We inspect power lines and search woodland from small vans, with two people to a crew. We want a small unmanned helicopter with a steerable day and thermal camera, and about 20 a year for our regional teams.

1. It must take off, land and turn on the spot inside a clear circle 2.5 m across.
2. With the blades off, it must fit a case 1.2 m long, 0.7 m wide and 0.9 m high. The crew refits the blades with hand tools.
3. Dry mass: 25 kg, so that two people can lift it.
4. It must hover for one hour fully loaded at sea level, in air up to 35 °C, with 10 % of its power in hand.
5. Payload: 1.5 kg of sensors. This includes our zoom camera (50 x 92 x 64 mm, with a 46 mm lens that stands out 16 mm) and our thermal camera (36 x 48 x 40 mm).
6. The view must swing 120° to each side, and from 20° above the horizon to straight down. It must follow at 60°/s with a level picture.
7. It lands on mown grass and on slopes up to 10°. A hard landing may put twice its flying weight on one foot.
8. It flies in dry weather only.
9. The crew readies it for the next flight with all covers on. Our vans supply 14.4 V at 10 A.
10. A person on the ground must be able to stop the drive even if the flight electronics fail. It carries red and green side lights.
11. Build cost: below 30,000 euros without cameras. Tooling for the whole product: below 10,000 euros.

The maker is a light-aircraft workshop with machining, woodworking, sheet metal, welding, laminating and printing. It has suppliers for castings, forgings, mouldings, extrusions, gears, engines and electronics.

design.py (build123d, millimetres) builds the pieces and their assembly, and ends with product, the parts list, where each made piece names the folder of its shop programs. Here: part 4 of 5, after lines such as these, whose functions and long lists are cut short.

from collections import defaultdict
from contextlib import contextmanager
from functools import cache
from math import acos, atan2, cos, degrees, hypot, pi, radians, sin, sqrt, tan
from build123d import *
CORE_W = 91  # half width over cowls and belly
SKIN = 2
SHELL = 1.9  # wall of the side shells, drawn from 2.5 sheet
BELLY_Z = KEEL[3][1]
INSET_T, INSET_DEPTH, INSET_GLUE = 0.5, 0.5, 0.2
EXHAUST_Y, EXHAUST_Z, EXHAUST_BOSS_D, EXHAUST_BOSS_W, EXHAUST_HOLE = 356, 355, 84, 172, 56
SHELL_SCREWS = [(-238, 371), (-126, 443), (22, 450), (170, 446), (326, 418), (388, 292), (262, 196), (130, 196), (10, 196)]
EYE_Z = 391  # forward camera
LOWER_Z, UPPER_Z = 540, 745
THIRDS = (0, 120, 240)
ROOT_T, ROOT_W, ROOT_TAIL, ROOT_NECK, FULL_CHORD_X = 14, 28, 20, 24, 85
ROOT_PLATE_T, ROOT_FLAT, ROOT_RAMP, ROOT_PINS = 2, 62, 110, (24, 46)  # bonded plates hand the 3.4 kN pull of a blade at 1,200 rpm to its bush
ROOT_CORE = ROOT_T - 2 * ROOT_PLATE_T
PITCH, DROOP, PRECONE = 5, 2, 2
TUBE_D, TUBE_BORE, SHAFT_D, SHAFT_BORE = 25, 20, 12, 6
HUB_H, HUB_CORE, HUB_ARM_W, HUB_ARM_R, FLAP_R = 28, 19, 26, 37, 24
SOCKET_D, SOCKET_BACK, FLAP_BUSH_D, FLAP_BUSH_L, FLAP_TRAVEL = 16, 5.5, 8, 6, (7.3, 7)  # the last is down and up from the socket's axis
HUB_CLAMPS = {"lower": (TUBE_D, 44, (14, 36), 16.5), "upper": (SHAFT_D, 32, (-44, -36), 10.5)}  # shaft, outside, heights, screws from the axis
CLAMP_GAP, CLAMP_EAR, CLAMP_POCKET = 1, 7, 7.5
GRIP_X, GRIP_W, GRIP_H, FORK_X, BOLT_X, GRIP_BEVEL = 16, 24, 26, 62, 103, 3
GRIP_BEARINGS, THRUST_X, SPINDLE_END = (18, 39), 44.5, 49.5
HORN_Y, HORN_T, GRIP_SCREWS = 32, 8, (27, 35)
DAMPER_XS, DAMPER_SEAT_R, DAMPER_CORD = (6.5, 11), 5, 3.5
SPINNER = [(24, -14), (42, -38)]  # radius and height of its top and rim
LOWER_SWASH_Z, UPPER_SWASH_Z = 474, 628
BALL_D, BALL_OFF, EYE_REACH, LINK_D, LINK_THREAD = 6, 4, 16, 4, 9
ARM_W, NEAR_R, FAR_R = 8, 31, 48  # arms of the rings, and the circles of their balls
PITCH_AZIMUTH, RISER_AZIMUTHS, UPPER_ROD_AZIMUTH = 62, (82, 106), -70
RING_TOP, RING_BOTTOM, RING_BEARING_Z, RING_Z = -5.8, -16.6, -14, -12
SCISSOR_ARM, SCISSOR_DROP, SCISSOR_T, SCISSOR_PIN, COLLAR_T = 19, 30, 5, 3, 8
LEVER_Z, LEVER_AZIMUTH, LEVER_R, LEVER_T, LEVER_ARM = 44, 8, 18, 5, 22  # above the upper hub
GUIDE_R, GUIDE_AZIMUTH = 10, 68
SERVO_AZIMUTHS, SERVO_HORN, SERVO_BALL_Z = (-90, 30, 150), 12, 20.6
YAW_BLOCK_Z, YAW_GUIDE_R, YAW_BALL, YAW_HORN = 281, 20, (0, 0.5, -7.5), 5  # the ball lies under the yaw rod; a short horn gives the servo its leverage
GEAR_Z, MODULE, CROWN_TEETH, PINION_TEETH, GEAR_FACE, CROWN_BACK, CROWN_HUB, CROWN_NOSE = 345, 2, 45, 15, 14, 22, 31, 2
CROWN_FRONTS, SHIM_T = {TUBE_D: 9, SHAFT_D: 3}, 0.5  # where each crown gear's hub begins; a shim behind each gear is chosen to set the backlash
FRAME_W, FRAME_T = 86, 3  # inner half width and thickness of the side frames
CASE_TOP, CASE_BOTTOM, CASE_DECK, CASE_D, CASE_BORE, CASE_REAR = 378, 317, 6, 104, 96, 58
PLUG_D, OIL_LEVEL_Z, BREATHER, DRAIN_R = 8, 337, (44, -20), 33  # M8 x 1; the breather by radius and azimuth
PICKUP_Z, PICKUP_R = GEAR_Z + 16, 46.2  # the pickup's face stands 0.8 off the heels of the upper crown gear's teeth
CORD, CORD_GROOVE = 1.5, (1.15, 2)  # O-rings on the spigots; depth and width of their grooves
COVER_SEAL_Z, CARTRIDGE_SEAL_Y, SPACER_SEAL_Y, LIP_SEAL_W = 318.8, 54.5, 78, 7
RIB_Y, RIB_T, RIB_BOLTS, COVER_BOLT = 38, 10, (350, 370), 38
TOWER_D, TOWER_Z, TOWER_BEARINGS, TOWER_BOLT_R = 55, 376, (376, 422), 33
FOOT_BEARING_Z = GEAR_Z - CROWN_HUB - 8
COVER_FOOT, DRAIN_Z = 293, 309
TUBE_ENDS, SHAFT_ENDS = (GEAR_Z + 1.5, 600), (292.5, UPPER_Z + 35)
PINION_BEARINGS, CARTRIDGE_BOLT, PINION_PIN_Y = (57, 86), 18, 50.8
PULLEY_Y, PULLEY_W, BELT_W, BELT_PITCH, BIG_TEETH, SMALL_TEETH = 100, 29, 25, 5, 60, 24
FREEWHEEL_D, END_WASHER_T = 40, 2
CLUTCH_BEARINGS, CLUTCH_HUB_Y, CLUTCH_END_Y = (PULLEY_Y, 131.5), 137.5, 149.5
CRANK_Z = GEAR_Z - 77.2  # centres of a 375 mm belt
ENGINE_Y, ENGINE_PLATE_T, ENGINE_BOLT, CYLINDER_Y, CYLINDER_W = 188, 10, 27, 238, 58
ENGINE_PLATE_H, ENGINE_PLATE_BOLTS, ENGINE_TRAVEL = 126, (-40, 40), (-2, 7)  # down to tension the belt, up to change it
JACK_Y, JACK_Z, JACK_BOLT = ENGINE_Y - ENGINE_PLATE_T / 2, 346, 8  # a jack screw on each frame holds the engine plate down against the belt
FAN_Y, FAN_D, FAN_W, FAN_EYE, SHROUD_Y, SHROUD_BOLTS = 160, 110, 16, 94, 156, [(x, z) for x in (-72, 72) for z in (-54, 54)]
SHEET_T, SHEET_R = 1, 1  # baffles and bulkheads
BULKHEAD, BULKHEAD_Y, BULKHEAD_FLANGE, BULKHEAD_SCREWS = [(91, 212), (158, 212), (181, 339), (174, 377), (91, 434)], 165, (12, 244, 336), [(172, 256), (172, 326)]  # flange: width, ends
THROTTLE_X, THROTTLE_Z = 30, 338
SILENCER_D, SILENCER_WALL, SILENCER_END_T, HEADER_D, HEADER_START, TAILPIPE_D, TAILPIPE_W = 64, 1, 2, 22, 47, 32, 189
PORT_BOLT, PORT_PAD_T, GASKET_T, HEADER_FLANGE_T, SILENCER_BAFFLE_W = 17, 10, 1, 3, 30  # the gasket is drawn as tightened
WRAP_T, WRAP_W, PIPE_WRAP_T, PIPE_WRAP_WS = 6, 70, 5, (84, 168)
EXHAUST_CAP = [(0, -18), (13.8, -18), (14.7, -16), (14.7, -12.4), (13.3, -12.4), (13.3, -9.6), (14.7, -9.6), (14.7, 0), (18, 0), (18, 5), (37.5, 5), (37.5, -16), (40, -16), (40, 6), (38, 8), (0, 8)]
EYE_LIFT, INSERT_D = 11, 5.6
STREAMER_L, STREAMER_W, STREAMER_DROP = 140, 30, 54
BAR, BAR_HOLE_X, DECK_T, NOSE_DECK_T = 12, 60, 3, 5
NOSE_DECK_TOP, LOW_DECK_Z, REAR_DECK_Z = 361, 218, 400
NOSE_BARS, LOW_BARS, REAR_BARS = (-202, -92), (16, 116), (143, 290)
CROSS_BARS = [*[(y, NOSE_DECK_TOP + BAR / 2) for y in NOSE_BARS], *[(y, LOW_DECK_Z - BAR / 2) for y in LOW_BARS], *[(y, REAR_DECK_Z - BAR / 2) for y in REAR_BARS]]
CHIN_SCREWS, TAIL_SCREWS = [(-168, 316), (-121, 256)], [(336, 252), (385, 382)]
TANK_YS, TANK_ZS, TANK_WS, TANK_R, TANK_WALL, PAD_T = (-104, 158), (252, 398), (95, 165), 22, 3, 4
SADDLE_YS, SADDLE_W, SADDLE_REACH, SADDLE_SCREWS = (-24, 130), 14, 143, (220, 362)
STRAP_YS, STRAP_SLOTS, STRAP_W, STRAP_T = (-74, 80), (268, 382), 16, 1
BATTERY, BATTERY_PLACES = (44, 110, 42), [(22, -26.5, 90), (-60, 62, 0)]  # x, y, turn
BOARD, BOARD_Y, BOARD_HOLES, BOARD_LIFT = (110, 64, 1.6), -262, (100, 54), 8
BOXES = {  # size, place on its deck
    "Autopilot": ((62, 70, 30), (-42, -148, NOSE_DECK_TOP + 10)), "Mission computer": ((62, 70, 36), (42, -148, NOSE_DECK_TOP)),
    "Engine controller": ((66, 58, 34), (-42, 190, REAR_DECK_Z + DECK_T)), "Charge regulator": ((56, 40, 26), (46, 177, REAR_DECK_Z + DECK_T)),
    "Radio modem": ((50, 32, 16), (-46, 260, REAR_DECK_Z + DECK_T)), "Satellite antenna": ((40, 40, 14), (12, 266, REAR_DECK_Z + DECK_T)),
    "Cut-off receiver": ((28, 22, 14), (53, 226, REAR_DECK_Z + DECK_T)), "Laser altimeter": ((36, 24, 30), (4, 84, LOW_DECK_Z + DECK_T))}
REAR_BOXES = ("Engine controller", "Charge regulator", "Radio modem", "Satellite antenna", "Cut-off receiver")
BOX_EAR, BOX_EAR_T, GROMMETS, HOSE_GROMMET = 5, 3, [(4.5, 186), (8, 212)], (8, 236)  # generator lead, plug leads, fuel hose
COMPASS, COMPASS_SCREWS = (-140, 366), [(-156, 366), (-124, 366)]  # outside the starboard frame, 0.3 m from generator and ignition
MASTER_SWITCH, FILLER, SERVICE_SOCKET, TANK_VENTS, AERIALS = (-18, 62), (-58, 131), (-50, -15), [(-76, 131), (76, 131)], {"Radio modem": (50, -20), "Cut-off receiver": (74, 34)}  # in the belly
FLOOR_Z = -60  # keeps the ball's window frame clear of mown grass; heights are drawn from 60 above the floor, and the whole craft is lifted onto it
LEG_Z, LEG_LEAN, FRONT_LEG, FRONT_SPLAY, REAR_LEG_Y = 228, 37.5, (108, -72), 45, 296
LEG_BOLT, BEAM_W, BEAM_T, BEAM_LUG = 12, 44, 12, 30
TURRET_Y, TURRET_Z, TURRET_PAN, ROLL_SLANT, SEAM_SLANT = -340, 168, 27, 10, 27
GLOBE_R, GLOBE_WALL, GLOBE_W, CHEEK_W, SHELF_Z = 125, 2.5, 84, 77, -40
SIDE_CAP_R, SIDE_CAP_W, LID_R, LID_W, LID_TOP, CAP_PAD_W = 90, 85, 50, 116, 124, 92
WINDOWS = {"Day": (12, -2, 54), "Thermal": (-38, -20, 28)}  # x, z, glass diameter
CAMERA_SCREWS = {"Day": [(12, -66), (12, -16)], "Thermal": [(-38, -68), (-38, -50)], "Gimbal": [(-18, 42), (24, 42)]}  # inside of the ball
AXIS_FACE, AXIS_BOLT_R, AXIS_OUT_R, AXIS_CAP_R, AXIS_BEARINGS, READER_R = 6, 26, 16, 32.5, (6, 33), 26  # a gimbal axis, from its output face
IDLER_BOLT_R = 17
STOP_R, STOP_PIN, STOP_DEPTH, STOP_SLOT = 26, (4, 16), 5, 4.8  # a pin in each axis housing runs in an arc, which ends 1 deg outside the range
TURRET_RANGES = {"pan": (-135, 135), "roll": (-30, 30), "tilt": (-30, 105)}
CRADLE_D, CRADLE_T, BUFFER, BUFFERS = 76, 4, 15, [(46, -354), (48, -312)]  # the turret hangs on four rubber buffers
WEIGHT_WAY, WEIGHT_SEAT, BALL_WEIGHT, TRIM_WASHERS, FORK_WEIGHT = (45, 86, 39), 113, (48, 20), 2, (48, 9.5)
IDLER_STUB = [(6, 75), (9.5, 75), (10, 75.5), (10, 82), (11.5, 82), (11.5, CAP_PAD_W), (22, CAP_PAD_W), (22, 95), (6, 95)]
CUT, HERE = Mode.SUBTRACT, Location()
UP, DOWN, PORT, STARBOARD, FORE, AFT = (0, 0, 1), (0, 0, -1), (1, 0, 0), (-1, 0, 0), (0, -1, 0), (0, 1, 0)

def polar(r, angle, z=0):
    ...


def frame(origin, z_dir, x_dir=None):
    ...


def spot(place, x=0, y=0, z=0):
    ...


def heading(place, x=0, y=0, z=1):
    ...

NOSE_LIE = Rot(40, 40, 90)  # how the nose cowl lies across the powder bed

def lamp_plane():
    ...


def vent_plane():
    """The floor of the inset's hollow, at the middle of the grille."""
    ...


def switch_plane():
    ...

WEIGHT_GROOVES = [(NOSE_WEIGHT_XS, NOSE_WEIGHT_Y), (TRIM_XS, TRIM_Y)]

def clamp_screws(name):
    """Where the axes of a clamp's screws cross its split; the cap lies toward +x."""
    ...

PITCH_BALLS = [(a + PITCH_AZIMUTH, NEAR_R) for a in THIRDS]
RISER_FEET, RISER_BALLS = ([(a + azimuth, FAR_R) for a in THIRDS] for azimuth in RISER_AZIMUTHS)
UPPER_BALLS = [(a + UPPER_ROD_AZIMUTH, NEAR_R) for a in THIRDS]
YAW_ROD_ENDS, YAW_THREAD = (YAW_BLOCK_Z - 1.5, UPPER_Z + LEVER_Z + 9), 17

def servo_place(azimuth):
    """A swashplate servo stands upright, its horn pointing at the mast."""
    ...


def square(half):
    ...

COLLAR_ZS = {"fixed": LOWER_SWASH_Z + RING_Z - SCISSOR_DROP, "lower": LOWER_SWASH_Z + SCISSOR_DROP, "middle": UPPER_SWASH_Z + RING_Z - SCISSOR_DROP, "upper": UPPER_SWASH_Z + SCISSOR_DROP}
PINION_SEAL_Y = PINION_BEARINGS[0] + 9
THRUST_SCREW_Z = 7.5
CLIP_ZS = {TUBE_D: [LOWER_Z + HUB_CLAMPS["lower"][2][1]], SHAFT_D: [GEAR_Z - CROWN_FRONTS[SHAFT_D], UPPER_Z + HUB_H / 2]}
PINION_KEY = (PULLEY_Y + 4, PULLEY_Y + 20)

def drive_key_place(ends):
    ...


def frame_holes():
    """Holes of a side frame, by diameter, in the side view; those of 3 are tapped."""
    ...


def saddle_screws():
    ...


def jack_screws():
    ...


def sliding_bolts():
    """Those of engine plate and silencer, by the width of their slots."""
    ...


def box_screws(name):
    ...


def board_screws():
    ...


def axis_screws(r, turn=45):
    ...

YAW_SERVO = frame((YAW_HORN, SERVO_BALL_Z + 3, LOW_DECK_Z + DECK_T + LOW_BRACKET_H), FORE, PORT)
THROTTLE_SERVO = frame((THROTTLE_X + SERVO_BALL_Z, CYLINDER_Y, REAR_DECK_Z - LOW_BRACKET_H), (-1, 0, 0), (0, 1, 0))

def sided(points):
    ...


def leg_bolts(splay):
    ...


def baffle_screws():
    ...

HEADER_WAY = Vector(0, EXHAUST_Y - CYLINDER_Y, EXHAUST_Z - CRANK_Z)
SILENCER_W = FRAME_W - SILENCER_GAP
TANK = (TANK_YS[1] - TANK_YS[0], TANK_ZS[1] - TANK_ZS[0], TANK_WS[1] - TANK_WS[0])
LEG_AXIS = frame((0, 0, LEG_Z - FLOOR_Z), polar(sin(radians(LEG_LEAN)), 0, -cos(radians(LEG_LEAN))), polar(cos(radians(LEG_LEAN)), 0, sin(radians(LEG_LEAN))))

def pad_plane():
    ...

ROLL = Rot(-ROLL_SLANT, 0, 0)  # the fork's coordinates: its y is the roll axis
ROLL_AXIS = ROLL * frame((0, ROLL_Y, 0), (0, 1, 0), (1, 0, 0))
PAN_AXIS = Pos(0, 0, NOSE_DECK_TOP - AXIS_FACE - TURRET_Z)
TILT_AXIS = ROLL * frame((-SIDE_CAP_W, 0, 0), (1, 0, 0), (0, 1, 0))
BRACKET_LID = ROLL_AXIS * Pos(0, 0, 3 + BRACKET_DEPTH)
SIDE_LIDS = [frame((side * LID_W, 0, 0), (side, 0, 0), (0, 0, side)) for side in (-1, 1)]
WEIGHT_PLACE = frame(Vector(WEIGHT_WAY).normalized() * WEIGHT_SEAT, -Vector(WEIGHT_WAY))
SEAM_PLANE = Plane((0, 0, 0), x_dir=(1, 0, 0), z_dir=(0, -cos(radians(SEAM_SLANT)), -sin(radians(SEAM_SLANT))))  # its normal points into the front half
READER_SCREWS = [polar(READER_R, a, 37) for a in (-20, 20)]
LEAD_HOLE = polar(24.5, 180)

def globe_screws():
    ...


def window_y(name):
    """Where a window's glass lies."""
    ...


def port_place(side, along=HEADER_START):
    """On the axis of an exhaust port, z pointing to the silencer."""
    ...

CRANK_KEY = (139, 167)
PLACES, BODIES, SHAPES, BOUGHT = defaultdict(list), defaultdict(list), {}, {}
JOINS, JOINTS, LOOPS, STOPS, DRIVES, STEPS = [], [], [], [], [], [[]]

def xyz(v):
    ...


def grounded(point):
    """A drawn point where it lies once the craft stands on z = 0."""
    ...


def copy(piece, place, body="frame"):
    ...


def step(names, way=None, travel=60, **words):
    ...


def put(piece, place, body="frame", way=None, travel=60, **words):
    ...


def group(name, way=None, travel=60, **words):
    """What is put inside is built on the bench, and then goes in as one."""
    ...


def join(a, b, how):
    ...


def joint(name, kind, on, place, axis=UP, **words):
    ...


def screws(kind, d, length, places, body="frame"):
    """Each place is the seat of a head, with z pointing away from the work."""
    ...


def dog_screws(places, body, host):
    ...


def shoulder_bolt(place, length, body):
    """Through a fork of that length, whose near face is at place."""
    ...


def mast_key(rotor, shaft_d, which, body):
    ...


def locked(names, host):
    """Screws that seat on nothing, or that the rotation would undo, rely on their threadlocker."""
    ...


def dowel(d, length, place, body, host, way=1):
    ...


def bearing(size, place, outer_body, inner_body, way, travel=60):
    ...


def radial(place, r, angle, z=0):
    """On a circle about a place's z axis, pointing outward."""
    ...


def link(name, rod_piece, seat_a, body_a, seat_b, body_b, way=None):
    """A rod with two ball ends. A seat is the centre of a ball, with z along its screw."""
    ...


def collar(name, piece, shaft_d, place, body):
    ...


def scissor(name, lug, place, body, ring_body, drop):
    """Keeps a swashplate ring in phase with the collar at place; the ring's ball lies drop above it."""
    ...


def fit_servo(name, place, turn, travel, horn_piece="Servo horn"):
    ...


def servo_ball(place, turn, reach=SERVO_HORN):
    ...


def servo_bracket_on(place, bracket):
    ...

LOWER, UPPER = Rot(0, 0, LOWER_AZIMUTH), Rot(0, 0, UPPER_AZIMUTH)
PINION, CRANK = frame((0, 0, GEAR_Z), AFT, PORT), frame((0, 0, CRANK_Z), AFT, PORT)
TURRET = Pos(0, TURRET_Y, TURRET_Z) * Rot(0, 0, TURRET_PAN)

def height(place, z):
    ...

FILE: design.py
def build_gearbox():
    put("Gear case", HERE)
    with group("tower", UP, 80):
        tower = put("Mast tower", HERE)
        top = bearing("6005", height(HERE, TOWER_BEARINGS[1]), "frame", "lower rotor", DOWN, 70)
        put("Tower spacer", HERE, way=DOWN)
        foot = bearing("6005", height(HERE, TOWER_BEARINGS[0]), "frame", "lower rotor", DOWN, 20)
    screws("Cap screw", 4, 10, [Pos(polar(TOWER_BOLT_R, a, CASE_TOP + 4)) for a in range(45, 360, 90)])
    with group("outer shaft", DOWN, 300):
        tube = put("Outer shaft", LOWER, "lower rotor")
        mast_key(LOWER, TUBE_D, 0, "lower rotor")
        upper_gear = put("Upper crown gear", height(LOWER, GEAR_Z), "lower rotor", DOWN, 35)
        locked([put("Tube nut", height(LOWER, GEAR_Z + CROWN_FRONTS[TUBE_D]) * Rot(180, 0, 0), "lower rotor", DOWN, 15)], tube)
        put("Tube shim", height(LOWER, TOWER_BEARINGS[0] - SHIM_T), "lower rotor", UP, 240)
        steady = bearing("6801", height(HERE, TUBE_ENDS[1] - 5), "lower rotor", "upper rotor", UP, 10)
    thrust = put("Tube thrust collar", height(LOWER, TOWER_BEARINGS[1] + 12), "lower rotor", UP, 180)
    dog_screws([radial(LOWER, TUBE_D / 2, a, TOWER_BEARINGS[1] + 12 + THRUST_SCREW_Z) for a in THIRDS], "lower rotor", thrust)
    with group("pinion", AFT, 40):
        cartridge = put("Pinion cartridge", PINION)
        rear = bearing("6001", height(PINION, PINION_BEARINGS[1]), "frame", "pinion", FORE, 50)
        with group("pinion seal", FORE, 40):
            spacer = put("Pinion spacer", PINION)
            join(put("Pinion seal", height(PINION, PINION_SEAL_Y + LIP_SEAL_W) * Rot(180, 0, 0), way=FORE, travel=12), spacer, "press")
            put("Spacer O-ring", height(PINION, SPACER_SEAL_Y + CORD_GROOVE[1] / 2), way=AFT, travel=10)
        front = bearing("6001", height(PINION, PINION_BEARINGS[0]), "frame", "pinion", FORE, 20)
        put("Circlip", height(PINION, PINION_BEARINGS[0] - 1.25), way=FORE, travel=10)
        put("Cartridge O-ring", height(PINION, CARTRIDGE_SEAL_Y + CORD_GROOVE[1] / 2), way=FORE, travel=6)
        spindle = put("Pinion shaft", PINION, "pinion", AFT, 70)
        put("Thrust shim", height(PINION, PINION_BEARINGS[0] - SHIM_T), "pinion", FORE, 30)
        pinion = put("Bevel pinion", PINION, "pinion", FORE, 30)
        dowel(4, 20, PINION * frame((-10, 0, PINION_PIN_Y), PORT), "pinion", spindle)
    screws("Cap screw", 4, 12, [PINION * Pos(x, y, CASE_REAR + 5) for x, y in square(CARTRIDGE_BOLT)])
    with group("inner shaft", DOWN, 500):
        shaft = put("Inner shaft", UPPER, "upper rotor")
        put("Shaft circlip", height(UPPER, CLIP_ZS[SHAFT_D][0]), "upper rotor", DOWN, 55)
        mast_key(UPPER, SHAFT_D, 0, "upper rotor")
        lower_gear = put("Lower crown gear", height(UPPER, GEAR_Z) * Rot(180, 0, 0), "upper rotor", DOWN, 55)
    put("Thrust shim", height(UPPER, GEAR_Z - CROWN_HUB), "upper rotor", DOWN, 30)
    with group("case cover", DOWN, 40):
        cover = put("Case cover", HERE)
        base = bearing("6001", height(HERE, FOOT_BEARING_Z), "frame", "upper rotor", DOWN, 30)
        put("Circlip", height(HERE, FOOT_BEARING_Z - 1.25), way=DOWN, travel=20)
        put("Cover O-ring", height(HERE, COVER_SEAL_Z + CORD_GROOVE[1] / 2), way=UP, travel=6)
        dowel(4, 40, frame((0, YAW_GUIDE_R, COVER_FOOT + 13), DOWN), "frame", cover)
    screws("Cap screw", 4, 12, [frame((x, y, CASE_BOTTOM - 4), DOWN) for x, y in square(COVER_BOLT)])
    locked([put("Shaft nut", height(UPPER, FOOT_BEARING_Z) * Rot(180, 0, 0), "upper rotor", DOWN, 20)], shaft)
    join(put("Shaft seal", height(HERE, COVER_FOOT + 0.5), way=DOWN, travel=15), cover, "press")
    for piece, place in (("Oil plug", frame((DRAIN_R, 0, DRAIN_Z), DOWN)), ("Oil plug", frame((0, -CASE_REAR, OIL_LEVEL_Z), FORE)), ("Breather", Pos(polar(*BREATHER, CASE_TOP))),
                         ("Speed pickup", frame((0, -PICKUP_R, PICKUP_Z), FORE)), ("Pickup nut", frame((0, -CASE_REAR, PICKUP_Z), FORE))):
        put(piece, place, way=heading(place), travel=20)
    for (outer, inner), housing, axle in ((top, tower, tube), (foot, tower, tube), (steady, tube, shaft), (rear, cartridge, spindle), (front, cartridge, spindle), (base, cover, shaft)):
        join(outer, housing, "press")
        join(inner, axle, "press")
    put("Pinion key", PINION * drive_key_place(PINION_KEY), "pinion", PORT, 10)
    with group("large pulley", AFT, 40):
        wheel = put("Large pulley", PINION, "pinion")
        join(put("Freewheel", PINION, "pinion", FORE, 30), wheel, "press")
    put("End washer", height(PINION, PULLEY_Y + 24), "pinion", AFT, 15)
    locked(screws("Cap screw", 5, 10, [height(PINION, PULLEY_Y + 24 + END_WASHER_T)], "pinion"), spindle)
    joint("lower rotor", "hinge", "frame", height(HERE, LOWER_Z))
    joint("upper rotor", "hinge", "frame", height(HERE, UPPER_Z))
    joint("pinion", "hinge", "frame", height(PINION, PINION_BEARINGS[0]))
    return [{"follows": "pinion", "drive": "lower rotor", "ratio": -CROWN_TEETH / PINION_TEETH, "between": [pinion, upper_gear]},
            {"follows": "upper rotor", "drive": "pinion", "ratio": PINION_TEETH / CROWN_TEETH, "between": [lower_gear, pinion]}]

def swashplate(name, z, rotor, rotor_body, outer_piece, outer_place, size, race_z):
    """The inner ring turns with the rotor whose shaft it slides on."""
    slider, inner_body, outer_body = f"{name} swash slider", f"{name} swash inner", f"{name} swash outer"
    place = height(rotor, z)
    with group(name + " swashplate", UP, 330):
        inner = put(f"{name.title()} inner ring", place, inner_body)
        race, _ = step([copy(f"{name.title()} swash race", height(place, race_z), inner_body), copy(f"{name.title()} swash ball", place, slider)], UP, 25)
        with group(name + " outer ring", DOWN, 30):
            outer = put(outer_piece, height(outer_place, z), outer_body)
            rings = bearing(size, height(place, RING_BEARING_Z), outer_body, inner_body, DOWN, 20)
            put(f"{name.title()} bore retainer", place, outer_body, DOWN, 10)
        put(f"{name.title()} spigot retainer", place, inner_body, DOWN, 10)
    for a, b in ((race, inner), (rings[1], inner), (rings[0], outer)):
        join(a, b, "press")
    joint(slider, "slide", rotor_body, place, range=[-7.8, 7.8])
    joint(inner_body, "ball", slider, place, range=[-8, 8])
    joint(outer_body, "hinge", inner_body, place)


def flap_place(rotor, z, angle):
    return height(rotor, z) * Rot(0, 0, angle) * Pos(FLAP_R, 0, 0) * Rot(0, DROOP, 0)


def rotor_head(name, rotor, z, hand):
    """Hub, spindles and grips; hand is 1 for the rotor that turns anticlockwise seen from above. Returns the seats of the horn balls."""
    body, place, horns, shaft_d = f"{name} rotor", height(rotor, z), [], HUB_CLAMPS[name][0]
    mast_key(rotor, shaft_d, 1, body)
    with group(name + " hub", UP, 280):
        hub = put(f"{name.title()} hub", place, body)
        if hand > 0:
            put("Spinner", place, body, DOWN, 20)
            screws("Button screw", 2.5, 8, [place * frame(polar(17, a + 30, SPINNER[0][1] - 2), DOWN) for a in THIRDS], body)
        else:
            dowel(3, 45, place * Pos(polar(GUIDE_R, GUIDE_AZIMUTH, HUB_H / 2 - 8)), body, hub)
    cap = put(f"{name.title()} hub cap", place, body, heading(place, *PORT), 40)
    screws("Cap screw", 4, 16, [place * frame(p + Vector(CLAMP_EAR, 0, 0), PORT) for p in clamp_screws(name)], body)
    join(cap, "Outer shaft-1" if hand > 0 else "Inner shaft-1", "clamp")
    put("Tube circlip" if hand > 0 else "Shaft circlip", height(rotor, CLIP_ZS[shaft_d][-1]), body, UP, 220 if hand > 0 else 50)
    spindles = []
    for k, angle in enumerate(THIRDS, 1):
        flap, hinge = f"{name} flap {k}", flap_place(rotor, z, angle)
        axis = hinge * Rot(0, 90, 0)
        with group(flap, heading(place * Rot(0, 0, angle) * Rot(0, -PRECONE, 0), *PORT), 30):
            spindles.append(put("Spindle", axis, flap))
            for eye in (hinge * frame((0, 0, 0), FORE), hinge * frame((0, 0, 0), AFT)):
                join(put("Flap bush", height(eye, 0.3), flap, heading(eye), 12), spindles[-1], "press")
            damper = put("Damper", height(axis, sum(DAMPER_XS) / 2), flap, heading(axis), 50)
        shoulder_bolt(hinge * frame((0, -HUB_ARM_W / 2, 0), FORE), HUB_ARM_W, body)
        ends = [DROOP + PRECONE - FLAP_TRAVEL[0], DROOP + PRECONE + FLAP_TRAVEL[1]]
        joint(flap, "hinge", body, hinge, FORE, range=xyz(ends), holds_by=[damper, hub])
        STOPS.extend({"joint": flap, "at": at, "between": [spindles[-1], hub]} for at in xyz(ends))
    for k, (angle, spindle) in enumerate(zip(THIRDS, spindles), 1):
        flap, pitch = f"{name} flap {k}", f"{name} pitch {k}"
        hinge = flap_place(rotor, z, angle)
        grip, axis = hinge * Rot(hand * PITCH, 0, 0), hinge * Rot(0, 90, 0)
        out = heading(axis)
        with group(pitch, out, 45):
            holder = put("Grip", grip, pitch)
            first = bearing("688", height(axis, GRIP_BEARINGS[0]), pitch, flap, out, 105)
            put("Grip spacer", axis, pitch, out, 100)
            locked(screws("Button screw", 3, 4, [grip * frame((x, -GRIP_W / 2, 0), FORE) for x in GRIP_SCREWS], pitch), holder)
            second = bearing("688", height(axis, GRIP_BEARINGS[1]), pitch, flap, out, 85)
            put("Thrust shim", height(axis, THRUST_X - 0.5), pitch, out, 80)
            step([copy("Thrust bearing inboard race", height(axis, THRUST_X), pitch), copy("Thrust bearing outboard race", height(axis, THRUST_X + 3.5), flap)], out, 80)
        put("Washer M5", height(axis, SPINDLE_END), flap, out, 75)
        locked(screws("Cap screw", 5, 10, [height(axis, SPINDLE_END + 1)], flap), spindle)
        for outer, inner in (first, second):
            join(outer, holder, "press")
            join(inner, spindle, "press")
        joint(pitch, "hinge", flap, hinge, (hand, 0, 0), range=[-14, 14])
        horns.append(grip * frame((0, HORN_Y, 0), STARBOARD))
    return horns


def build_controls():
    lug = collar("fixed", "Tower collar", TOWER_D, height(HERE, COLLAR_ZS["fixed"]), "frame")
    for k, azimuth in enumerate(SERVO_AZIMUTHS, 1):
        servo_bracket_on(servo_place(azimuth), "Tall bracket")
        fit_servo(f"swash servo {k}", servo_place(azimuth), 0, 40)
    swashplate("lower", LOWER_SWASH_Z, LOWER, "lower rotor", "Fixed ring", HERE, "6810", 0)
    scissor("fixed", lug, height(HERE, COLLAR_ZS["fixed"]), "frame", "lower swash outer", SCISSOR_DROP)
    for k, azimuth in enumerate(SERVO_AZIMUTHS, 1):
        link(f"servo link {k}", "Short rod", servo_ball(servo_place(azimuth), 0), f"swash servo {k}", radial(HERE, FAR_R, azimuth, LOWER_SWASH_Z + RING_Z), "lower swash outer")
    place = height(LOWER, COLLAR_ZS["lower"])
    scissor("lower", collar("lower", "Tube collar", TUBE_D, place, "lower rotor"), place, "lower rotor", "lower swash inner", -SCISSOR_DROP)
    for k, (horn_seat, (angle, r)) in enumerate(zip(rotor_head("lower", LOWER, LOWER_Z, 1), PITCH_BALLS), 1):
        link(f"pitch link {k}", "Pitch rod", radial(LOWER, r, angle, LOWER_SWASH_Z), "lower swash inner", horn_seat, f"lower pitch {k}", heading(LOWER * Rot(0, 0, angle - PITCH_AZIMUTH), *AFT))
    place = height(LOWER, COLLAR_ZS["middle"])
    lug = collar("middle", "Tube collar", TUBE_D, place, "lower rotor")
    swashplate("upper", UPPER_SWASH_Z, UPPER, "upper rotor", "Upper outer ring", LOWER, "6808", 0)
    scissor("middle", lug, place, "lower rotor", "upper swash outer", SCISSOR_DROP)
    for k, ((foot, _), (angle, r)) in enumerate(zip(RISER_FEET, RISER_BALLS), 1):
        link(f"riser {k}", "Riser rod", radial(LOWER, r, foot, LOWER_SWASH_Z), "lower swash inner", radial(LOWER, r, angle, UPPER_SWASH_Z), "upper swash outer")
    place = height(UPPER, COLLAR_ZS["upper"])
    scissor("upper", collar("upper", "Shaft collar", SHAFT_D, place, "upper rotor"), place, "upper rotor", "upper swash inner", -SCISSOR_DROP)
    horns = rotor_head("upper", UPPER, UPPER_Z, -1)
    head = height(UPPER, UPPER_Z + LEVER_Z)
    with group("yaw head", UP, 540):
        put("Yaw head", head, "yaw head")
        put("Yaw rod", height(HERE, YAW_ROD_ENDS[0]), "yaw head", DOWN, 30)
        put("Lock nut M3", height(head, 4), "yaw head", UP, 10)
    joint("yaw head", "slide", "upper rotor", head, range=[-1.7, 1.7])
    inputs = []
    for k, (horn_seat, third) in enumerate(zip(horns, THIRDS), 1):
        lever, pivot = f"mixing lever {k}", radial(head, LEVER_R, third + LEVER_AZIMUTH) * Rot(0, 0, -90)
        put("Mixing lever", pivot, lever, heading(pivot), 20)
        put("Pivot screw", height(pivot, -0.1), "yaw head", heading(pivot), 15)
        joint(lever, "hinge", "yaw head", pivot, range=[-22, 22])
        ends = [pivot * Pos(side * LEVER_ARM, 0, LEVER_T + BALL_OFF) for side in (-1, 1)]
        link(f"drop link {k}", "Drop rod", ends[1], lever, horn_seat, f"upper pitch {k}")
        inputs.append((ends[0], lever))
    for k, (end, (angle, r)) in enumerate(zip(inputs, UPPER_BALLS), 1):
        link(f"upper rod {k}", "Upper rod", radial(UPPER, r, angle, UPPER_SWASH_Z), "upper swash inner", *end)
    with group("yaw block", DOWN, 30):
        piece = put("Yaw block", height(HERE, YAW_BLOCK_Z), "yaw block")
        outer, _ = bearing("623", height(HERE, YAW_BLOCK_Z + 4), "yaw block", "yaw head", UP, 10)
        screws("Button screw", 2.5, 6, [Pos(0, -7.2, YAW_BLOCK_Z + 8)], "yaw block")
    join(outer, piece, "press")
    put("Lock nut M3", frame((0, 0, YAW_BLOCK_Z + 4), DOWN), "yaw head", DOWN, 20)
    joint("yaw block", "slide", "frame", Pos(0, YAW_GUIDE_R, YAW_BLOCK_Z), range=[-1.7, 1.7])
    LOOPS.append({"between": ["yaw head", "yaw block"], "at": grounded((0, 0, YAW_BLOCK_Z + 6)), "axis": list(UP)})


def frame_screws(side, d, length, centres, w=FRAME_W + FRAME_T):
    return screws("Button screw", d, length, [frame((side * w, y, z), (side, 0, 0)) for y, z in centres])


def fit_boxes(*names):
    for name in names:
        x, y, z = BOXES[name][1]
        if name == "Autopilot":
            step([copy("Isolator", Pos(*p, z - 10)) for p in box_screws(name)], UP, 15)
        put(name, Pos(x, y, z), way=UP, travel=50)
        screws("Button screw", 3, 6, [Pos(*p, z + BOX_EAR_T) for p in box_screws(name)])


def fit_deck(piece, z, bars, below, t=DECK_T):
    """A deck on its two cross bars, or under them."""
    put(piece, Pos(0, 0, z))
    way = UP if below else DOWN
    step([copy("Cross bar", Pos(0, y, z + (t + BAR / 2 if below else -BAR / 2))) for y in bars], way, 20)
    screws("Button screw", 4, 12, [frame((x, y, z if below else z + t), -Vector(way)) for x in (-BAR_HOLE_X, BAR_HOLE_X) for y in bars])


def gimbal_axis(name, place, fixed, turning, path, turn=0, wall=3):
    """A direct drive whose housing belongs to fixed, and whose shaft to turning."""
    up = heading(place)
    with group(name + " axis", path=[xyz(move) for move in path]):
        housing = put("Axis housing", place, fixed)
        stator = put("Axis stator", place, fixed, up, 30)
        first = bearing("6804", height(place, AXIS_BEARINGS[0]), fixed, turning, -up, 15)
        shaft = put("Axis shaft", place * Rot(0, 0, turn), turning, -up, 50)
        hub = put("Rotor hub", place, turning, up, 40)
        rotor = put("Axis rotor", place, turning, up, 40)
        cap = put("Axis cap", place, fixed, up, 20)
        join(put("Lead bush", place * Pos(LEAD_HOLE), fixed, up, 10), cap, "press")
        screws("Cap screw", 2.5, 8, [place * Pos(p.X, p.Y, 37) for p in axis_screws(AXIS_CAP_R)], fixed)
        second = bearing("6804", height(place, AXIS_BEARINGS[1]), fixed, turning, up, 15)
        nut = put("Ring nut", place, turning, up, 10)
        join(put("Encoder ring", place, turning, up, 10), nut, "glue")
        put("Encoder reader", place, fixed, up, 15)
        screws("Cap screw", 2.5, 6, [place * Pos(p.X, p.Y, 40) for p in READER_SCREWS], fixed)
    screws("Button screw", 3, wall + 5, [place * frame((p.X, p.Y, AXIS_FACE - wall), DOWN) for p in axis_screws(AXIS_BOLT_R)], fixed)
    for a, b, how in ((stator, housing, "glue"), (rotor, hub, "glue"), (hub, shaft, "glue"), (first[0], housing, "press"), (second[0], cap, "press"), (first[1], shaft, "press"), (second[1], shaft, "press")):
        join(a, b, how)
    DRIVES.append({"joint": name, "by": [stator, rotor], "rated": 0.5, "peak": 0.65, "speed": 90})  # the driver's 2.4 A sets the peak
    return housing


def stop_pin(place, body, housing):
    dowel(*STOP_PIN, place * Pos(STOP_R, 0, -STOP_DEPTH), body, housing, -1)


def output_screws(place, body):
    screws("Button screw", 4, 12, [place * frame((p.X, p.Y, -7), DOWN) for p in axis_screws(AXIS_OUT_R)], body)


def fit_leg(name, x, y, azimuth, seat_z, bolt):
    place = Pos(x, y, FLOOR_Z) * Rot(0, 0, azimuth)
    along = heading(place * LEG_AXIS)
    with group(name, DOWN, 60):
        socket = put("Leg socket", place * LEG_AXIS)
        tube = put("Leg tube", place * LEG_AXIS, way=along, travel=50)
        sleeve = put("Leg sleeve", place * LEG_AXIS, way=heading(place * LEG_AXIS, 1, 0, 0), travel=30)
        ankle = put("Ankle", place, way=along, travel=40)
        pad = put("Ankle pad", place * Location(pad_plane()), way=heading(place * LEG_AXIS, 1, 0, 0), travel=10)
        foot = put("Foot", place, way=DOWN, travel=20)
        sole = put("Sole", place, way=DOWN, travel=10)
    for a, b in ((tube, socket), (sleeve, tube), (ankle, tube), (pad, ankle), (foot, ankle), (sole, foot)):
        join(a, b, "glue")
    screws("Cap screw", 5, bolt, [place * Pos(p.X, 0, seat_z - FLOOR_Z) for p in leg_bolts(0)])


def build_engine():
    way = HEADER_WAY.normalized()
    with group("engine", STARBOARD, 260):
        put("Engine plate", CRANK)
        throttle = frame((THROTTLE_X, CYLINDER_Y, THROTTLE_Z), PORT, UP)
        engine = step([copy("Engine", HERE), copy("Crankshaft", CRANK, "crank"), copy("Throttle lever", throttle, "throttle")], AFT, 100)
        screws("Cap screw", 5, 12, [CRANK * frame((x, y, ENGINE_Y - 5), DOWN) for x, y in square(ENGINE_BOLT)])
        for side in (-1, 1):
            put("Cylinder baffle", height(CRANK, ENGINE_Y) * Rot(0, 0, 90 - 90 * side), way=(side, 0, 0), travel=110)
        screws("Button screw", 3, 8, [CRANK * Pos(x, y, ENGINE_Y + SHEET_T) for x, y in baffle_screws()])
        put("Crank key", CRANK * drive_key_place(CRANK_KEY), "crank", PORT, 10)
        put("Cooling fan", CRANK, "crank", FORE, 90)
        put("Fan shroud", CRANK, way=FORE, travel=110)
        screws("Button screw", 3, 10, [CRANK * frame((x, y, ENGINE_Y - ENGINE_PLATE_T - 3), DOWN) for x, y in SHROUD_BOLTS])
        put("Clutch hub", CRANK, "crank", FORE, 70)
        with group("clutch drum", FORE, 60):
            drum = put("Clutch drum", CRANK, "crank")
            rear = bearing("6803", height(CRANK, CLUTCH_BEARINGS[1]), "crank", "crank", AFT, 25)
            put("Clutch sleeve", CRANK, "crank", FORE, 40)
            front = bearing("6803", height(CRANK, CLUTCH_BEARINGS[0]), "crank", "crank", FORE, 15)
        for outer, inner in (rear, front):
            join(outer, drum, "press")
            join(inner, engine[1], "press")
        put("End washer", CRANK * frame((0, 0, PULLEY_Y), DOWN), "crank", FORE, 10)
        locked(screws("Cap screw", 5, 12, [CRANK * frame((0, 0, PULLEY_Y - END_WASHER_T), DOWN)], "crank"), engine[1])
        step([copy("Exhaust gasket", port_place(side, HEADER_START - GASKET_T)) for side in (-1, 1)], way, 20)
        with group("silencer", way, 30):
            across = frame((0, EXHAUST_Y, EXHAUST_Z), PORT, -way)
            can = put("Silencer can", across)
            for side, baffle, piece in ((1, "Silencer baffle", "Silencer end"), (-1, "Tailpipe baffle", "Silencer outlet end")):
                join(put(baffle, height(across, side * SILENCER_BAFFLE_W), way=(side, 0, 0), travel=60), can, "weld")  # TIG
                end = put(piece, frame((side * SILENCER_W - (side > 0) * SILENCER_END_T, EXHAUST_Y, EXHAUST_Z), PORT, AFT), way=(side, 0, 0), travel=10)
                join(end, can, "weld")
            tailpipe = put("Tailpipe", height(across, -TAILPIPE_W), way=STARBOARD, travel=80)
            join(tailpipe, end, "weld")
            for side in (-1, 1):
                pipe = put("Header pipe", port_place(side), way=-way, travel=20)
                join(pipe, can, "weld")
                join(put("Header flange", port_place(side), way=-way, travel=10), pipe, "weld")
        screws("Cap screw", 5, 12, [port_place(side) * Pos(x, 0, HEADER_FLANGE_T) for side in (-1, 1) for x in (-PORT_BOLT, PORT_BOLT)])
        join(put("Silencer wrap", across, in_place="wound"), can, "tie")
        join(put("Tailpipe wrap", height(across, -PIPE_WRAP_WS[1]), in_place="wound"), tailpipe, "tie")
    put("Belt", CRANK, in_place="wound")
    joint("crank", "hinge", "frame", height(CRANK, ENGINE_Y))
    joint("throttle", "hinge", "frame", throttle, range=[-40, 40])
    DRIVES.append({"joint": "lower rotor", "by": engine[:2], "rated": 42, "peak": 54, "speed": 7200})  # for both rotors: 5.3 kW at 1,200 rpm
    return throttle * Pos(0, -SERVO_HORN, 0)


def build_frame():
    def side_frame(side):
        out, inward, name = (side, 0, 0), (-side, 0, 0), "Port" if side > 0 else "Starboard"
        with group(name + " frame", out, 130):
            plate = put("Side frame", frame((FRAME_W if side > 0 else -FRAME_W - FRAME_T, 0, 0), PORT, AFT))
            for d, centres in ((3, SHELL_SCREWS), (4, saddle_screws())):
                for nut in step([copy(f"Clinch nut M{d}", frame((side * FRAME_W, y, z), inward)) for y, z in centres], inward, 5):
                    join(nut, plate, "press")
            jack = Pos(side * (FRAME_W - BAR / 2), JACK_Y, JACK_Z)
            put("Jack block", jack, way=inward, travel=20)
            frame_screws(side, 4, 12, jack_screws())
            put("Nut M5", height(jack, BAR / 2), way=UP, travel=10)
            screws("Set screw", 5, 30, [Pos(jack.position.X, JACK_Y, CRANK_Z + ENGINE_PLATE_H / 2 + 30)])
            step([copy("Tank saddle", Pos(0, y, 0) * Rot(0, 0, 90 - 90 * side)) for y in SADDLE_YS], out, 20)
            frame_screws(side, 4, 8, saddle_screws(), FRAME_W + FRAME_T + 3)
            put(name + " bulkhead", HERE, way=out, travel=20)
            frame_screws(side, 3, 4, BULKHEAD_SCREWS, FRAME_W + FRAME_T + SHEET_T)
            if side < 0:
                put("Compass", frame((-FRAME_W - FRAME_T, *COMPASS), out, AFT), way=out, travel=20)
                frame_screws(side, 3, 6, COMPASS_SCREWS, FRAME_W + FRAME_T + BOX_EAR_T)

    def close(side):
        frame_screws(side, 5, 12, [*frame_holes()[5.5], *sliding_bolts()[5.5]])
        frame_screws(side, 4, 12, CROSS_BARS)
        for y, z in sliding_bolts()[4.5]:
            put("Mica spacer", frame((side * SILENCER_W, y, z), (side, 0, 0)), way=(0, 1, -2), travel=30)
            frame_screws(side, 4, 16, [(y, z)])
            put("Hot nut M4", frame((side * (SILENCER_W - SILENCER_END_T), y, z), (-side, 0, 0)), way=(-side, 0, 0), travel=6)
    for side in (-1, 1):
        for y in (-RIB_Y, RIB_Y):
            join(put("Loom clip", Pos(0, y, 0) * Rot(0, 0, 90 - 90 * side), way=(side, 0, 0), travel=40), "Gear case-1", "glue")
    side_frame(1)
    put("Front beam", Pos(0, FRONT_LEG[1], LEG_Z), way=DOWN, travel=60)
    with group("rear beam", STARBOARD, 200):
        put("Rear beam", Pos(0, REAR_LEG_Y, LEG_Z))
        fit_leg("rear leg", 0, REAR_LEG_Y, 90, LEG_Z + 5, 16)
    lever = build_engine()
    with group("lower deck", STARBOARD, 200):
        fit_deck("Lower deck", LOW_DECK_Z, LOW_BARS, False)
        servo_bracket_on(YAW_SERVO, "Low bracket")
        put("Small grommet", Pos(*SERVICE_SOCKET, LOW_DECK_Z), way=UP, travel=10)
        fit_servo("yaw servo", YAW_SERVO, -90, 19, "Short horn")
        fit_boxes("Laser altimeter")
        bays = [Pos(x, y, LOW_DECK_Z + DECK_T) * Rot(0, 0, turn) for x, y, turn in BATTERY_PLACES]
        for place in bays:
            for dx in (-12, 12):
                join(put("Pad", place * Pos(dx, 0, 0), way=UP, travel=10), "Lower deck-1", "glue")
    link("yaw link", "Link stud", servo_ball(YAW_SERVO, -90, YAW_HORN), "yaw servo", Pos(0, 0, YAW_BLOCK_Z) * frame(YAW_BALL, FORE), "yaw block", FORE)
    for place in bays:
        pack = put("Battery", height(place, PAD_T), way=STARBOARD, travel=160)
        band = put("Battery strap", height(place, PAD_T), in_place="wound")
        join(band, pack, "tie")
        join(band, "Lower deck-1", "tie")
    with group("rear deck", UP, 100):
        fit_deck("Rear deck", REAR_DECK_Z, REAR_BARS, False)
        step([copy("Grommet", Pos(x, y, REAR_DECK_Z)) for x, y in GROMMETS], UP, 10)
        put("Small grommet", Pos(*HOSE_GROMMET, REAR_DECK_Z), way=UP, travel=10)
        servo_bracket_on(THROTTLE_SERVO, "Low bracket")
        fit_servo("throttle servo", THROTTLE_SERVO, 90, 40)
        fit_boxes(*REAR_BOXES)
    link("throttle link", "Short rod", servo_ball(THROTTLE_SERVO, 90), "throttle servo", lever, "throttle", AFT)
    with group("nose deck", STARBOARD, 200):
        fit_deck("Nose deck", NOSE_DECK_TOP - NOSE_DECK_T, NOSE_BARS, True, NOSE_DECK_T)
        top, pan = NOSE_DECK_TOP, Pos(0, TURRET_Y, TURRET_Z) * PAN_AXIS
        step([copy("Turret buffer", Pos(x, y, top)) for x, y in sided(BUFFERS)], UP, 15)
        put("Turret cradle", pan, way=UP, travel=30)
        screws("Button screw", 4, 8, [Pos(x, y, top + BUFFER + CRADLE_T) for x, y in sided(BUFFERS)])
        stop_pin(pan, "frame", gimbal_axis("pan", pan, "frame", "pan", [(0, 0, 35)], TURRET_PAN, NOSE_DECK_T))
        step([copy("Standoff", Pos(x, y, top)) for x, y in board_screws()], UP, 15)
        put("Power board", Pos(0, BOARD_Y, top + BOARD_LIFT), way=UP, travel=40)
        screws("Button screw", 3, 6, [Pos(x, y, top + BOARD_LIFT + BOARD[2]) for x, y in board_screws()])
        fit_boxes("Autopilot", "Mission computer")
    close(1)
    side_frame(-1)
    close(-1)
    for side in (-1, 1):
        fit_leg(f"front leg {side:+}", side * FRONT_LEG[0], FRONT_LEG[1], -90 + side * (90 - FRONT_SPLAY), LEG_Z + BEAM_T, 25)
        centre = Vector(side * sum(TANK_WS) / 2, sum(TANK_YS) / 2, sum(TANK_ZS) / 2)
        with group(f"tank {side:+}", (side, 0, 0), 100):
            tank = put("Fuel tank", frame(centre, PORT, AFT))
            join(put("Tank cap", Pos(centre.X, centre.Y, TANK_ZS[1]), way=UP, travel=TANK[1]), tank, "press")  # its own screw swells the stopper in the neck
        for y in STRAP_YS:
            band = put("Tank strap", Pos(0, y, 0) * Rot(0, 0, 90 - 90 * side), in_place="wound")
            join(band, tank, "tie")


def panel_switch(piece, place):
    put(piece, place, way=-heading(place), travel=25)
    put("Switch nut", place, way=heading(place), travel=20)


def on_side(plane, side):
    """A plane of the port pod as a place on either side, its y still upward."""
    origin, z_dir, x_dir = (Vector(side * v.X, v.Y, v.Z) for v in (plane.origin, plane.z_dir, plane.x_dir * side))
    return frame(origin, z_dir, x_dir)


def build_covers():
    put("Chin", HERE, way=DOWN, travel=250)
    with group("belly", DOWN, 100):
        put("Belly", HERE)
        panel_switch("Master switch", frame((*MASTER_SWITCH, BELLY_Z), DOWN))
        for piece, nut, centres in (("Filler valve", "Filler nut", [FILLER]), ("Service socket", "Socket nut", [SERVICE_SOCKET]), ("Vent fitting", "Panel nut", TANK_VENTS),
                                    ("Radio aerial", "Panel nut", [AERIALS["Radio modem"]]), ("Cut-off aerial", "Panel nut", [AERIALS["Cut-off receiver"]])):
            step([copy(piece, frame((*p, BELLY_Z), DOWN)) for p in centres], DOWN, 20)
            step([copy(nut, Pos(*p, BELLY_Z + SKIN)) for p in centres], UP, 20)
    with group("tail", AFT, 150):
        put("Tail", HERE)
        panel_switch("Stop switch", Location(switch_plane()))
    for side in (-1, 1):
        frame_screws(side, 3, 6, [*CHIN_SCREWS, *TAIL_SCREWS], CORE_W)
    with group("nose cowl", FORE, 480):
        cowl = put("Nose cowl", NOSE_LIE.inverse())
        trim = put("Nose trim", HERE, way=FORE, travel=20)
        join(trim, cowl, "glue")
        join(put("Nose camera", frame((0, 0, EYE_Z), FORE), way=AFT, travel=30), trim, "glue")
    put("Rear cowl", HERE, way=AFT, travel=400)
    for side, name in ((1, "Port"), (-1, "Starboard")):
        seat, vent = on_side(lamp_plane(), side), on_side(vent_plane().offset(INSET_GLUE), side)
        with group(name + " side", (side, -0.25, 0.1), 120):
            shell = put(name + " shell", HERE)
            join(put(name + " inset", HERE, way=(side, 0, 0), travel=10), shell, "glue")
            join(put(name + " lamp", seat, way=heading(seat), travel=15), shell, "glue")
            join(put("Vent grille", vent, way=heading(vent), travel=10), shell, "glue")
            if side < 0:
                join(put("Exhaust trim", frame((-EXHAUST_BOSS_W, EXHAUST_Y, EXHAUST_Z), STARBOARD), way=STARBOARD, travel=10), shell, "glue")  # heat-proof silicone
        frame_screws(side, 3, 10, SHELL_SCREWS, CORE_W + SHELL)
    place = frame((-TAILPIPE_W, EXHAUST_Y, EXHAUST_Z), STARBOARD, UP)
    eye = height(place, EXHAUST_CAP[-1][1])
    hook = spot(eye, z=EYE_LIFT) - Vector(0, 0, 1.75)
    with group("exhaust cap", STARBOARD, 40):
        cap = put("Exhaust cap", place, "exhaust cap")
        put("Cap ring", height(place, -11), "exhaust cap", PORT, 15)
        join(put("Threaded insert", eye, "exhaust cap", STARBOARD, 10), cap, "press")
        screw = put("Eye screw", eye, "exhaust cap", STARBOARD, 15)
        loop = put("Wire loop", Pos(hook), "exhaust cap", in_place="opened")
        join(loop, screw, "linked")
        hang = frame(hook + Vector(0, 0.5, -STREAMER_DROP - 1.65), FORE, PORT)
        flag, eyelet = put("Streamer", hang, "exhaust cap", in_place="threaded"), put("Eyelet", hang, "exhaust cap", in_place="threaded")
        join(eyelet, flag, "crimp")
        join(loop, eyelet, "linked")
    joint("exhaust cap", "slide", "frame", place, range=[0, 60], loose=True)


def build_turret():
    roll, tilt, fork = TURRET * ROLL_AXIS, TURRET * TILT_AXIS, TURRET * ROLL
    ahead, left = heading(TURRET, *FORE), heading(TURRET, *PORT)
    with group("turret bracket", DOWN, 60):
        bracket = put("Turret bracket", TURRET, "pan")
        stop_pin(roll, "pan", gimbal_axis("roll", roll, "pan", "roll", [heading(roll) * 60]))
        join(put("Bracket lid", TURRET * BRACKET_LID, "pan", heading(roll), 15), bracket, "snap")
    output_screws(TURRET * PAN_AXIS, "pan")
    yoke = put("Turret fork", fork, "roll", ahead, 220)
    output_screws(roll, "roll")
    with group("camera ball", ahead, 260):
        back = put("Globe back", TURRET, "tilt")
        weight = TURRET * WEIGHT_PLACE
        join(put("Threaded insert", weight, "tilt", heading(weight), 10), back, "press")
        way_in = [xyz(heading(weight) * 60), xyz(ahead * 190)]
        put("Ball weight", weight, "tilt", path=way_in)
        for k in range(TRIM_WASHERS):
            put("Trim washer", height(weight, BALL_WEIGHT[1] + 1.5 * k), "tilt", path=way_in)
        screws("Cap screw", 4, 30, [height(weight, BALL_WEIGHT[1] + 1.5 * TRIM_WASHERS)], "tilt")
        housing = gimbal_axis("tilt", tilt, "tilt", "roll", [left * 40, ahead * 170])
        idler = bearing("6804", fork * frame((SIDE_CAP_W - 10, 0, 0), PORT), "tilt", "roll", left, 15)
        for name, piece in (("Gimbal", "Gimbal controller"), ("Day", "Day camera"), ("Thermal", "Thermal camera")):
            put(piece, TURRET, "tilt", ahead, 170)
            screws("Button screw", 3, 8, [TURRET * frame((x, y, SHELF_Z - 4), DOWN) for x, y in CAMERA_SCREWS[name]], "tilt")
        with group("ball front", heading(TURRET, *SEAM_PLANE.z_dir), 140):
            front = put("Globe front", TURRET, "tilt")
            bezel = put("Bezel", TURRET, "tilt", ahead, 30)
            join(bezel, front, "glue")
            for name, (x, z, _) in WINDOWS.items():
                join(put(name + " window", TURRET * frame((x, window_y(name), z), FORE), "tilt", ahead, 15), bezel, "glue")
        screws("Tapping screw", 2.9, 9.5, [TURRET * frame(p + Vector(side * (CHEEK_W + 2.5), 0, 0), (side, 0, 0)) for side in (-1, 1) for p in globe_screws()], "tilt")
    output_screws(tilt, "roll")
    stop_pin(tilt, "tilt", housing)
    stub = put("Idler stub", fork * frame((0, 0, 0), PORT, AFT), "roll", left, 50)
    put("Fork weight", fork * frame((IDLER_STUB[-1][1], 0, 0), PORT, AFT), "roll", left, 50)
    screws("Tapping screw", 2.9, 19, [fork * frame((IDLER_STUB[-1][1] + FORK_WEIGHT[1], p.X, p.Y), PORT) for p in axis_screws(IDLER_BOLT_R)], "roll")
    join(idler[0], back, "glue")
    join(idler[1], stub, "press")
    for place in SIDE_LIDS:
        join(put("Side lid", fork * place, "roll", heading(fork * place), 15), yoke, "snap")
    joint("pan", "hinge", "frame", TURRET * PAN_AXIS, range=[end - TURRET_PAN for end in TURRET_RANGES["pan"]])
    joint("roll", "hinge", "pan", roll, range=TURRET_RANGES["roll"])
    joint("tilt", "hinge", "roll", tilt, range=TURRET_RANGES["tilt"])


def fit_blades():
    for name, rotor, z, hand in (("lower", LOWER, LOWER_Z, 1), ("upper", UPPER, UPPER_Z, -1)):
        for k, angle in enumerate(THIRDS, 1):
            body, bolt = f"{name} pitch {k}", flap_place(rotor, z, angle) * Rot(hand * PITCH, 0, 0) * Pos(BOLT_X, 0, 0)
            with group(f"{name} blade {k}", heading(bolt, *PORT), 40):
                lie = bolt * Rot(90 - 90 * hand, 0, 0)
                blade, up = put("Blade", lie, body), heading(lie)
                bonded = [put("Trailing strip", lie, body, up, 15)]
                for weight, filler, (xs, y) in zip(("Nose weight", "Trim weight"), ("Nose filler", "Trim filler"), WEIGHT_GROOVES):
                    bonded += [put(weight, lie * frame((xs[0], y, 0), PORT), body, up, 15), put(filler, lie, body, in_place="poured")]
                plates = [put("Root plate", height(lie, z), body, up * z, 10) for z in (ROOT_CORE / 2, -ROOT_T / 2)]
                for piece in (*bonded, *plates, put("Blade bush", bolt, body, up, 20)):
                    join(piece, blade, "glue")
                for x in ROOT_PINS:
                    join(dowel(4, ROOT_T, lie * Pos(x, 0, -ROOT_T / 2), body, plates[0]), plates[1], "press")
            shoulder_bolt(height(bolt, GRIP_H / 2), GRIP_H, body)


# Every screw in metal is set with threadlocker; joins names only those that rely on it
# Bearing rings that are drawn line to line and named press have transition fits (k5, J7); shoulders take the thrust
# Clutch and freewheel are drawn engaged, as in powered flight: at idle the drum stands, and in autorotation the pinion overruns
def build():
    BODIES["frame"] = []
    couples = build_gearbox()
    build_controls()
    build_frame()
    build_covers()
    build_turret()
    fit_blades()
    return [*couples, {"follows": "crank", "drive": "pinion", "between": ["Clutch drum-1", "Large pulley-1"], "belt": "Belt-1"}]


def copies(piece, shape=None):
    if shape is None:
        maker, sizes = SHAPES[piece]
        shape = maker(*sizes)
    return [place * shape for place in PLACES[piece]]


TERMINALS = {  # sockets on the power board
    **{name: (x, 23) for name, x in zip(("Engine controller", "Battery 2", "Autopilot", "Charge regulator", "Battery 1", "Mission computer"), range(-35, 36, 14))},
    **{name: (x, -24) for name, x in zip(("Starboard lamp", "Ground power", "Radio modem", "Monitor", "Turret", "Port lamp"), range(-35, 36, 14))}}
LOOM_X, LOOM_PITCH, LOOM_YS, LOOM_ZS = 58, 5.6, (-64, 96), (420, 328, 452)  # a loom runs down each side, under the gear case, and up again
PINS = defaultdict(int)


def cable(d, finish, *route):
    """A route of corner points; a name among them is the body that carries those that follow."""
    body, corners = "frame", []
    for item in route:
        if isinstance(item, str):
            body = item
        else:
            corners.append((body, Vector(item) - Vector(0, 0, FLOOR_Z)))
    runs = [b[1] - a[1] for a, b in zip(corners, corners[1:])]
    eases = [0, *(3.4 * d * tan(radians(a.get_angle(b)) / 2) + 0.5 for a, b in zip(runs, runs[1:])), 0]
    through = []
    for (body_a, a), (body_b, b), run, ease_a, ease_b in zip(corners, corners[1:], runs, eases, eases[1:]):
        way, share = run.normalized(), min(1, (run.length - 0.5) / (ease_a + ease_b + 1e-9))
        through += [[body_a, xyz(a + way * ease_a * share), xyz(way)], [body_b, xyz(b - way * ease_b * share), xyz(way)]]
    return {"d": d, "finish": finish, "through": through}

def terminal(name, z=LOOM_ZS[0]):
    x, y = TERMINALS[name]
    return [(x, BOARD_Y + y, NOSE_DECK_TOP + BOARD_LIFT + BOARD[2]), (x, BOARD_Y + y, z)]


def plug(name, z=LOOM_ZS[0]):
    """The next free way of a unit's socket, and a point above it."""
    (w, _, high), (x, y, base) = BOXES[name]
    k, PINS[name] = PINS[name], PINS[name] + 1
    x, y = x - w / 4 + 2.5 + 4.2 * (k // 2), y + (2 if k % 2 else -2)
    return [(x, y, base + high), (x, y, z)]


def loom(lane, count=5):
    """Lanes count outward, and are negative to starboard."""
    x = (LOOM_X + LOOM_PITCH * (abs(lane) - 1)) * lane / abs(lane)
    (front, rear), (top, low, high) = LOOM_YS, LOOM_ZS
    return [(x, front - 44, top), (x, front, top), (x, front, low), (x, rear, low), (x, rear, high)][:count]


def points(place, *local):
    return [spot(place, *p) for p in local]


def servo_lead(place):
    return points(place, (10.1, 0, -20), (22, 0, -20))


def service_lead(dx):
    x, y = SERVICE_SOCKET
    return [(x + dx, y, 296), (x + dx, y, BELLY_Z + 14)]


def aerial_lead(name, x, *way):
    """Under the lower deck, up behind it, and over the rear deck."""
    y = FILLER[1]
    return [(*AERIALS[name], BELLY_Z + 12), (*AERIALS[name], BELLY_Z + 15), (x, AERIALS[name][1] + 20, BELLY_Z + 15), (x, y, BELLY_Z + 15), (x, y, 440), *way, *plug(name, 440)[::-1]]


def power_cables():
    red, black, low, high = "red rubber", "black rubber", LOOM_ZS[1], LOOM_ZS[2]
    pack_z = LOW_DECK_Z + DECK_T + PAD_T + BATTERY[2]
    found = [cable(5, red, *terminal("Charge regulator"), *loom(2), *plug("Charge regulator", high)[::-1]),
             cable(5, black, *plug("Charge regulator", high + 6), (*GROMMETS[0], high + 6), (*GROMMETS[0], 378), (28, 204, 352), (28, 204, CRANK_Z + 25.7)),
             cable(4, red, *terminal("Battery 1"), (44, -108, LOOM_ZS[0]), (44, -70, LOOM_ZS[0]), (44, -70, 296), (44, -30, 296), (44, -30, pack_z)),
             cable(4, red, *terminal("Battery 2"), *loom(-1, 3), (-LOOM_X, 30, low), (-LOOM_X, 30, pack_z)),
             cable(3.5, red, *terminal("Ground power"), (-52, -108, LOOM_ZS[0]), (-52, -78, LOOM_ZS[0]), (-52, -78, 296), *service_lead(1.8)),
             cable(3.5, red, *terminal("Engine controller"), *loom(-3), *plug("Engine controller", high)[::-1]),
             cable(2.5, red, *terminal("Radio modem"), *loom(-4), (-70, 215, high), *plug("Radio modem", high - 8)[::-1]),
             *[cable(3.5, red, *terminal(name), *plug(name)[::-1]) for name in ("Autopilot", "Mission computer")],
             cable(2, black, *terminal("Monitor", 412), *plug("Autopilot", 412)[::-1])]
    x, y = MASTER_SWITCH
    for dx, end in ((-3, (-46, y)), (3, (-22, -14))):
        found.append(cable(2, black, (x + dx, y, BELLY_Z + 13), (x + dx, y, pack_z + 14), (*end, pack_z + 14), (*end, pack_z)))
    for side, name in ((1, "Port lamp"), (-1, "Starboard lamp")):
        stem = [lamp_plane().offset(depth).origin for depth in (-12, -24)]
        way = [(80.4, 0, low), (80.4, 0, 272), (78, 1, 237), (112, -6, 236), (130, -14, 230), (138, -46, 232), *stem[::-1]]
        found.append(cable(2, black, *terminal(name), *loom(5 * side, 3), *[(side * x, y, z) for x, y, z in way]))
    return found


def signal_cables():
    grey, black, low, high = "grey rubber", "black rubber", LOOM_ZS[1], LOOM_ZS[2]
    servos = [servo_lead(servo_place(azimuth))[::-1] for azimuth in SERVO_AZIMUTHS]
    over = servos[0][0].Z
    return [cable(2.5, black, *plug("Autopilot", over), *servos[0]),
            cable(2.5, black, *plug("Autopilot", over), (66, -80, over), *servos[1]),
            cable(2.5, black, *plug("Autopilot", over), (-70, -80, over), (-70, 48, over), *servos[2]),
            cable(2.5, black, *plug("Autopilot"), *loom(1, 3), (LOOM_X, 56, low), (LOOM_X, 58, 270), *points(YAW_SERVO, (36, 0, -22), (10.1, 0, -22))),
            cable(2.5, black, *plug("Autopilot"), *loom(3, 4), (69.2, 125, 360), (69.2, 178, 360), *points(THROTTLE_SERVO, (-48, 0, -22), (-30.3, 0, -22))),
            cable(2.5, grey, *plug("Autopilot"), (0, -82, LOOM_ZS[0]), (0, -82, PICKUP_Z), (0, -PICKUP_R - 25, PICKUP_Z)),
            cable(2, grey, *plug("Autopilot", 408), (-80, -140, 408), (-94, -140, 400), (-94, COMPASS[0], COMPASS[1] + 11)),
            cable(2, grey, *plug("Autopilot", 426), (-49, -104, 426), (-49, -82, 426), (-49, -82, 291), (-52, -60, 291), *service_lead(-1.8)),
            cable(2, black, *aerial_lead("Radio modem", 56, (30, 215, 440))), cable(2, black, *aerial_lead("Cut-off receiver", 66, (62, 190, 440))),
            cable(2.5, black, *plug("Cut-off receiver", 434), (-20, 226, 440), *plug("Engine controller", 444)[::-1]),
            cable(2.5, grey, *plug("Autopilot"), *loom(-2, 3), (-63.6, 72, low), (-63.6, 72, 290), *plug("Laser altimeter", 290)[::-1]),
            cable(2.5, grey, *plug("Autopilot"), *loom(4), (66, 222, high - 4), *plug("Satellite antenna", high - 10)[::-1]),
            cable(2, grey, *plug("Autopilot", 426), *[(x, y + 6, z + 6) for x, y, z in loom(-3)], *plug("Engine controller", high + 6)[::-1]),
            cable(2, grey, *plug("Mission computer", 426), *[(x, y + 6, z + 6) for x, y, z in loom(-4)], (-62, 215, high + 4), *plug("Radio modem", high - 6)[::-1]),
            cable(2.5, grey, *plug("Autopilot", 412), *plug("Mission computer", 412)[::-1]),
            cable(2, black, (0, -388, EYE_Z), (0, -380, EYE_Z), (0, -380, 414), (40, -330, 426), *plug("Mission computer", 426)[::-1]),
            cable(2.5, black, *points(Location(switch_plane()), (0, -4, -9), (0, -34, -9)), (-14, 372, 414), (-14, 300, 426), (-14, 219, 426))]


def engine_lines():
    hose, lead, neck = "#c9b23a rubber", "black rubber", sum(TANK_YS) / 2
    found = [cable(4, hose, (-9, 214, 416), (-2, 232, 420), (*HOSE_GROMMET, 412), (*HOSE_GROMMET, THROTTLE_Z + 17)), cable(4, hose, (*FILLER, BELLY_Z + 15), (*FILLER, 412), (FILLER[0], 161, 412))]
    for side, vent in zip((-1, 1), TANK_VENTS):
        def over_the_tank(dy, dz, end_y):
            return [(side * x, y, z) for x, y, z in ((118, neck + dy, 401), (101 + dz, neck + dy, 402), (99 + dz, 96, 416 + dz), (99 + dz, end_y, 418 + dz))]
        found += [cable(4, hose, *over_the_tank(-5, 0, 112), (-42 + side * 8, 112, 418), (-42 + side * 8, 161, 422)),
                  cable(4, hose, *over_the_tank(1, 5, vent[1]), (*vent, 423), (*vent, BELLY_Z + 15)),
                  cable(2, lead, *over_the_tank(6, 9, 121), (-42 + side * 22, 121, 427), (-42 + side * 22, 161, 427)),
                  cable(4, lead, (-9, 198 + side * 5, 426 + side * 3), (8 + side * 4, GROMMETS[1][1], 426 + side * 3), (8 + side * 4, GROMMETS[1][1], 376), (side * 44, 210, 356), (side * 130, 214, 336),
                        (side * 130, CYLINDER_Y, 305), (side * 130, CYLINDER_Y, CRANK_Z + 7))]
    return found
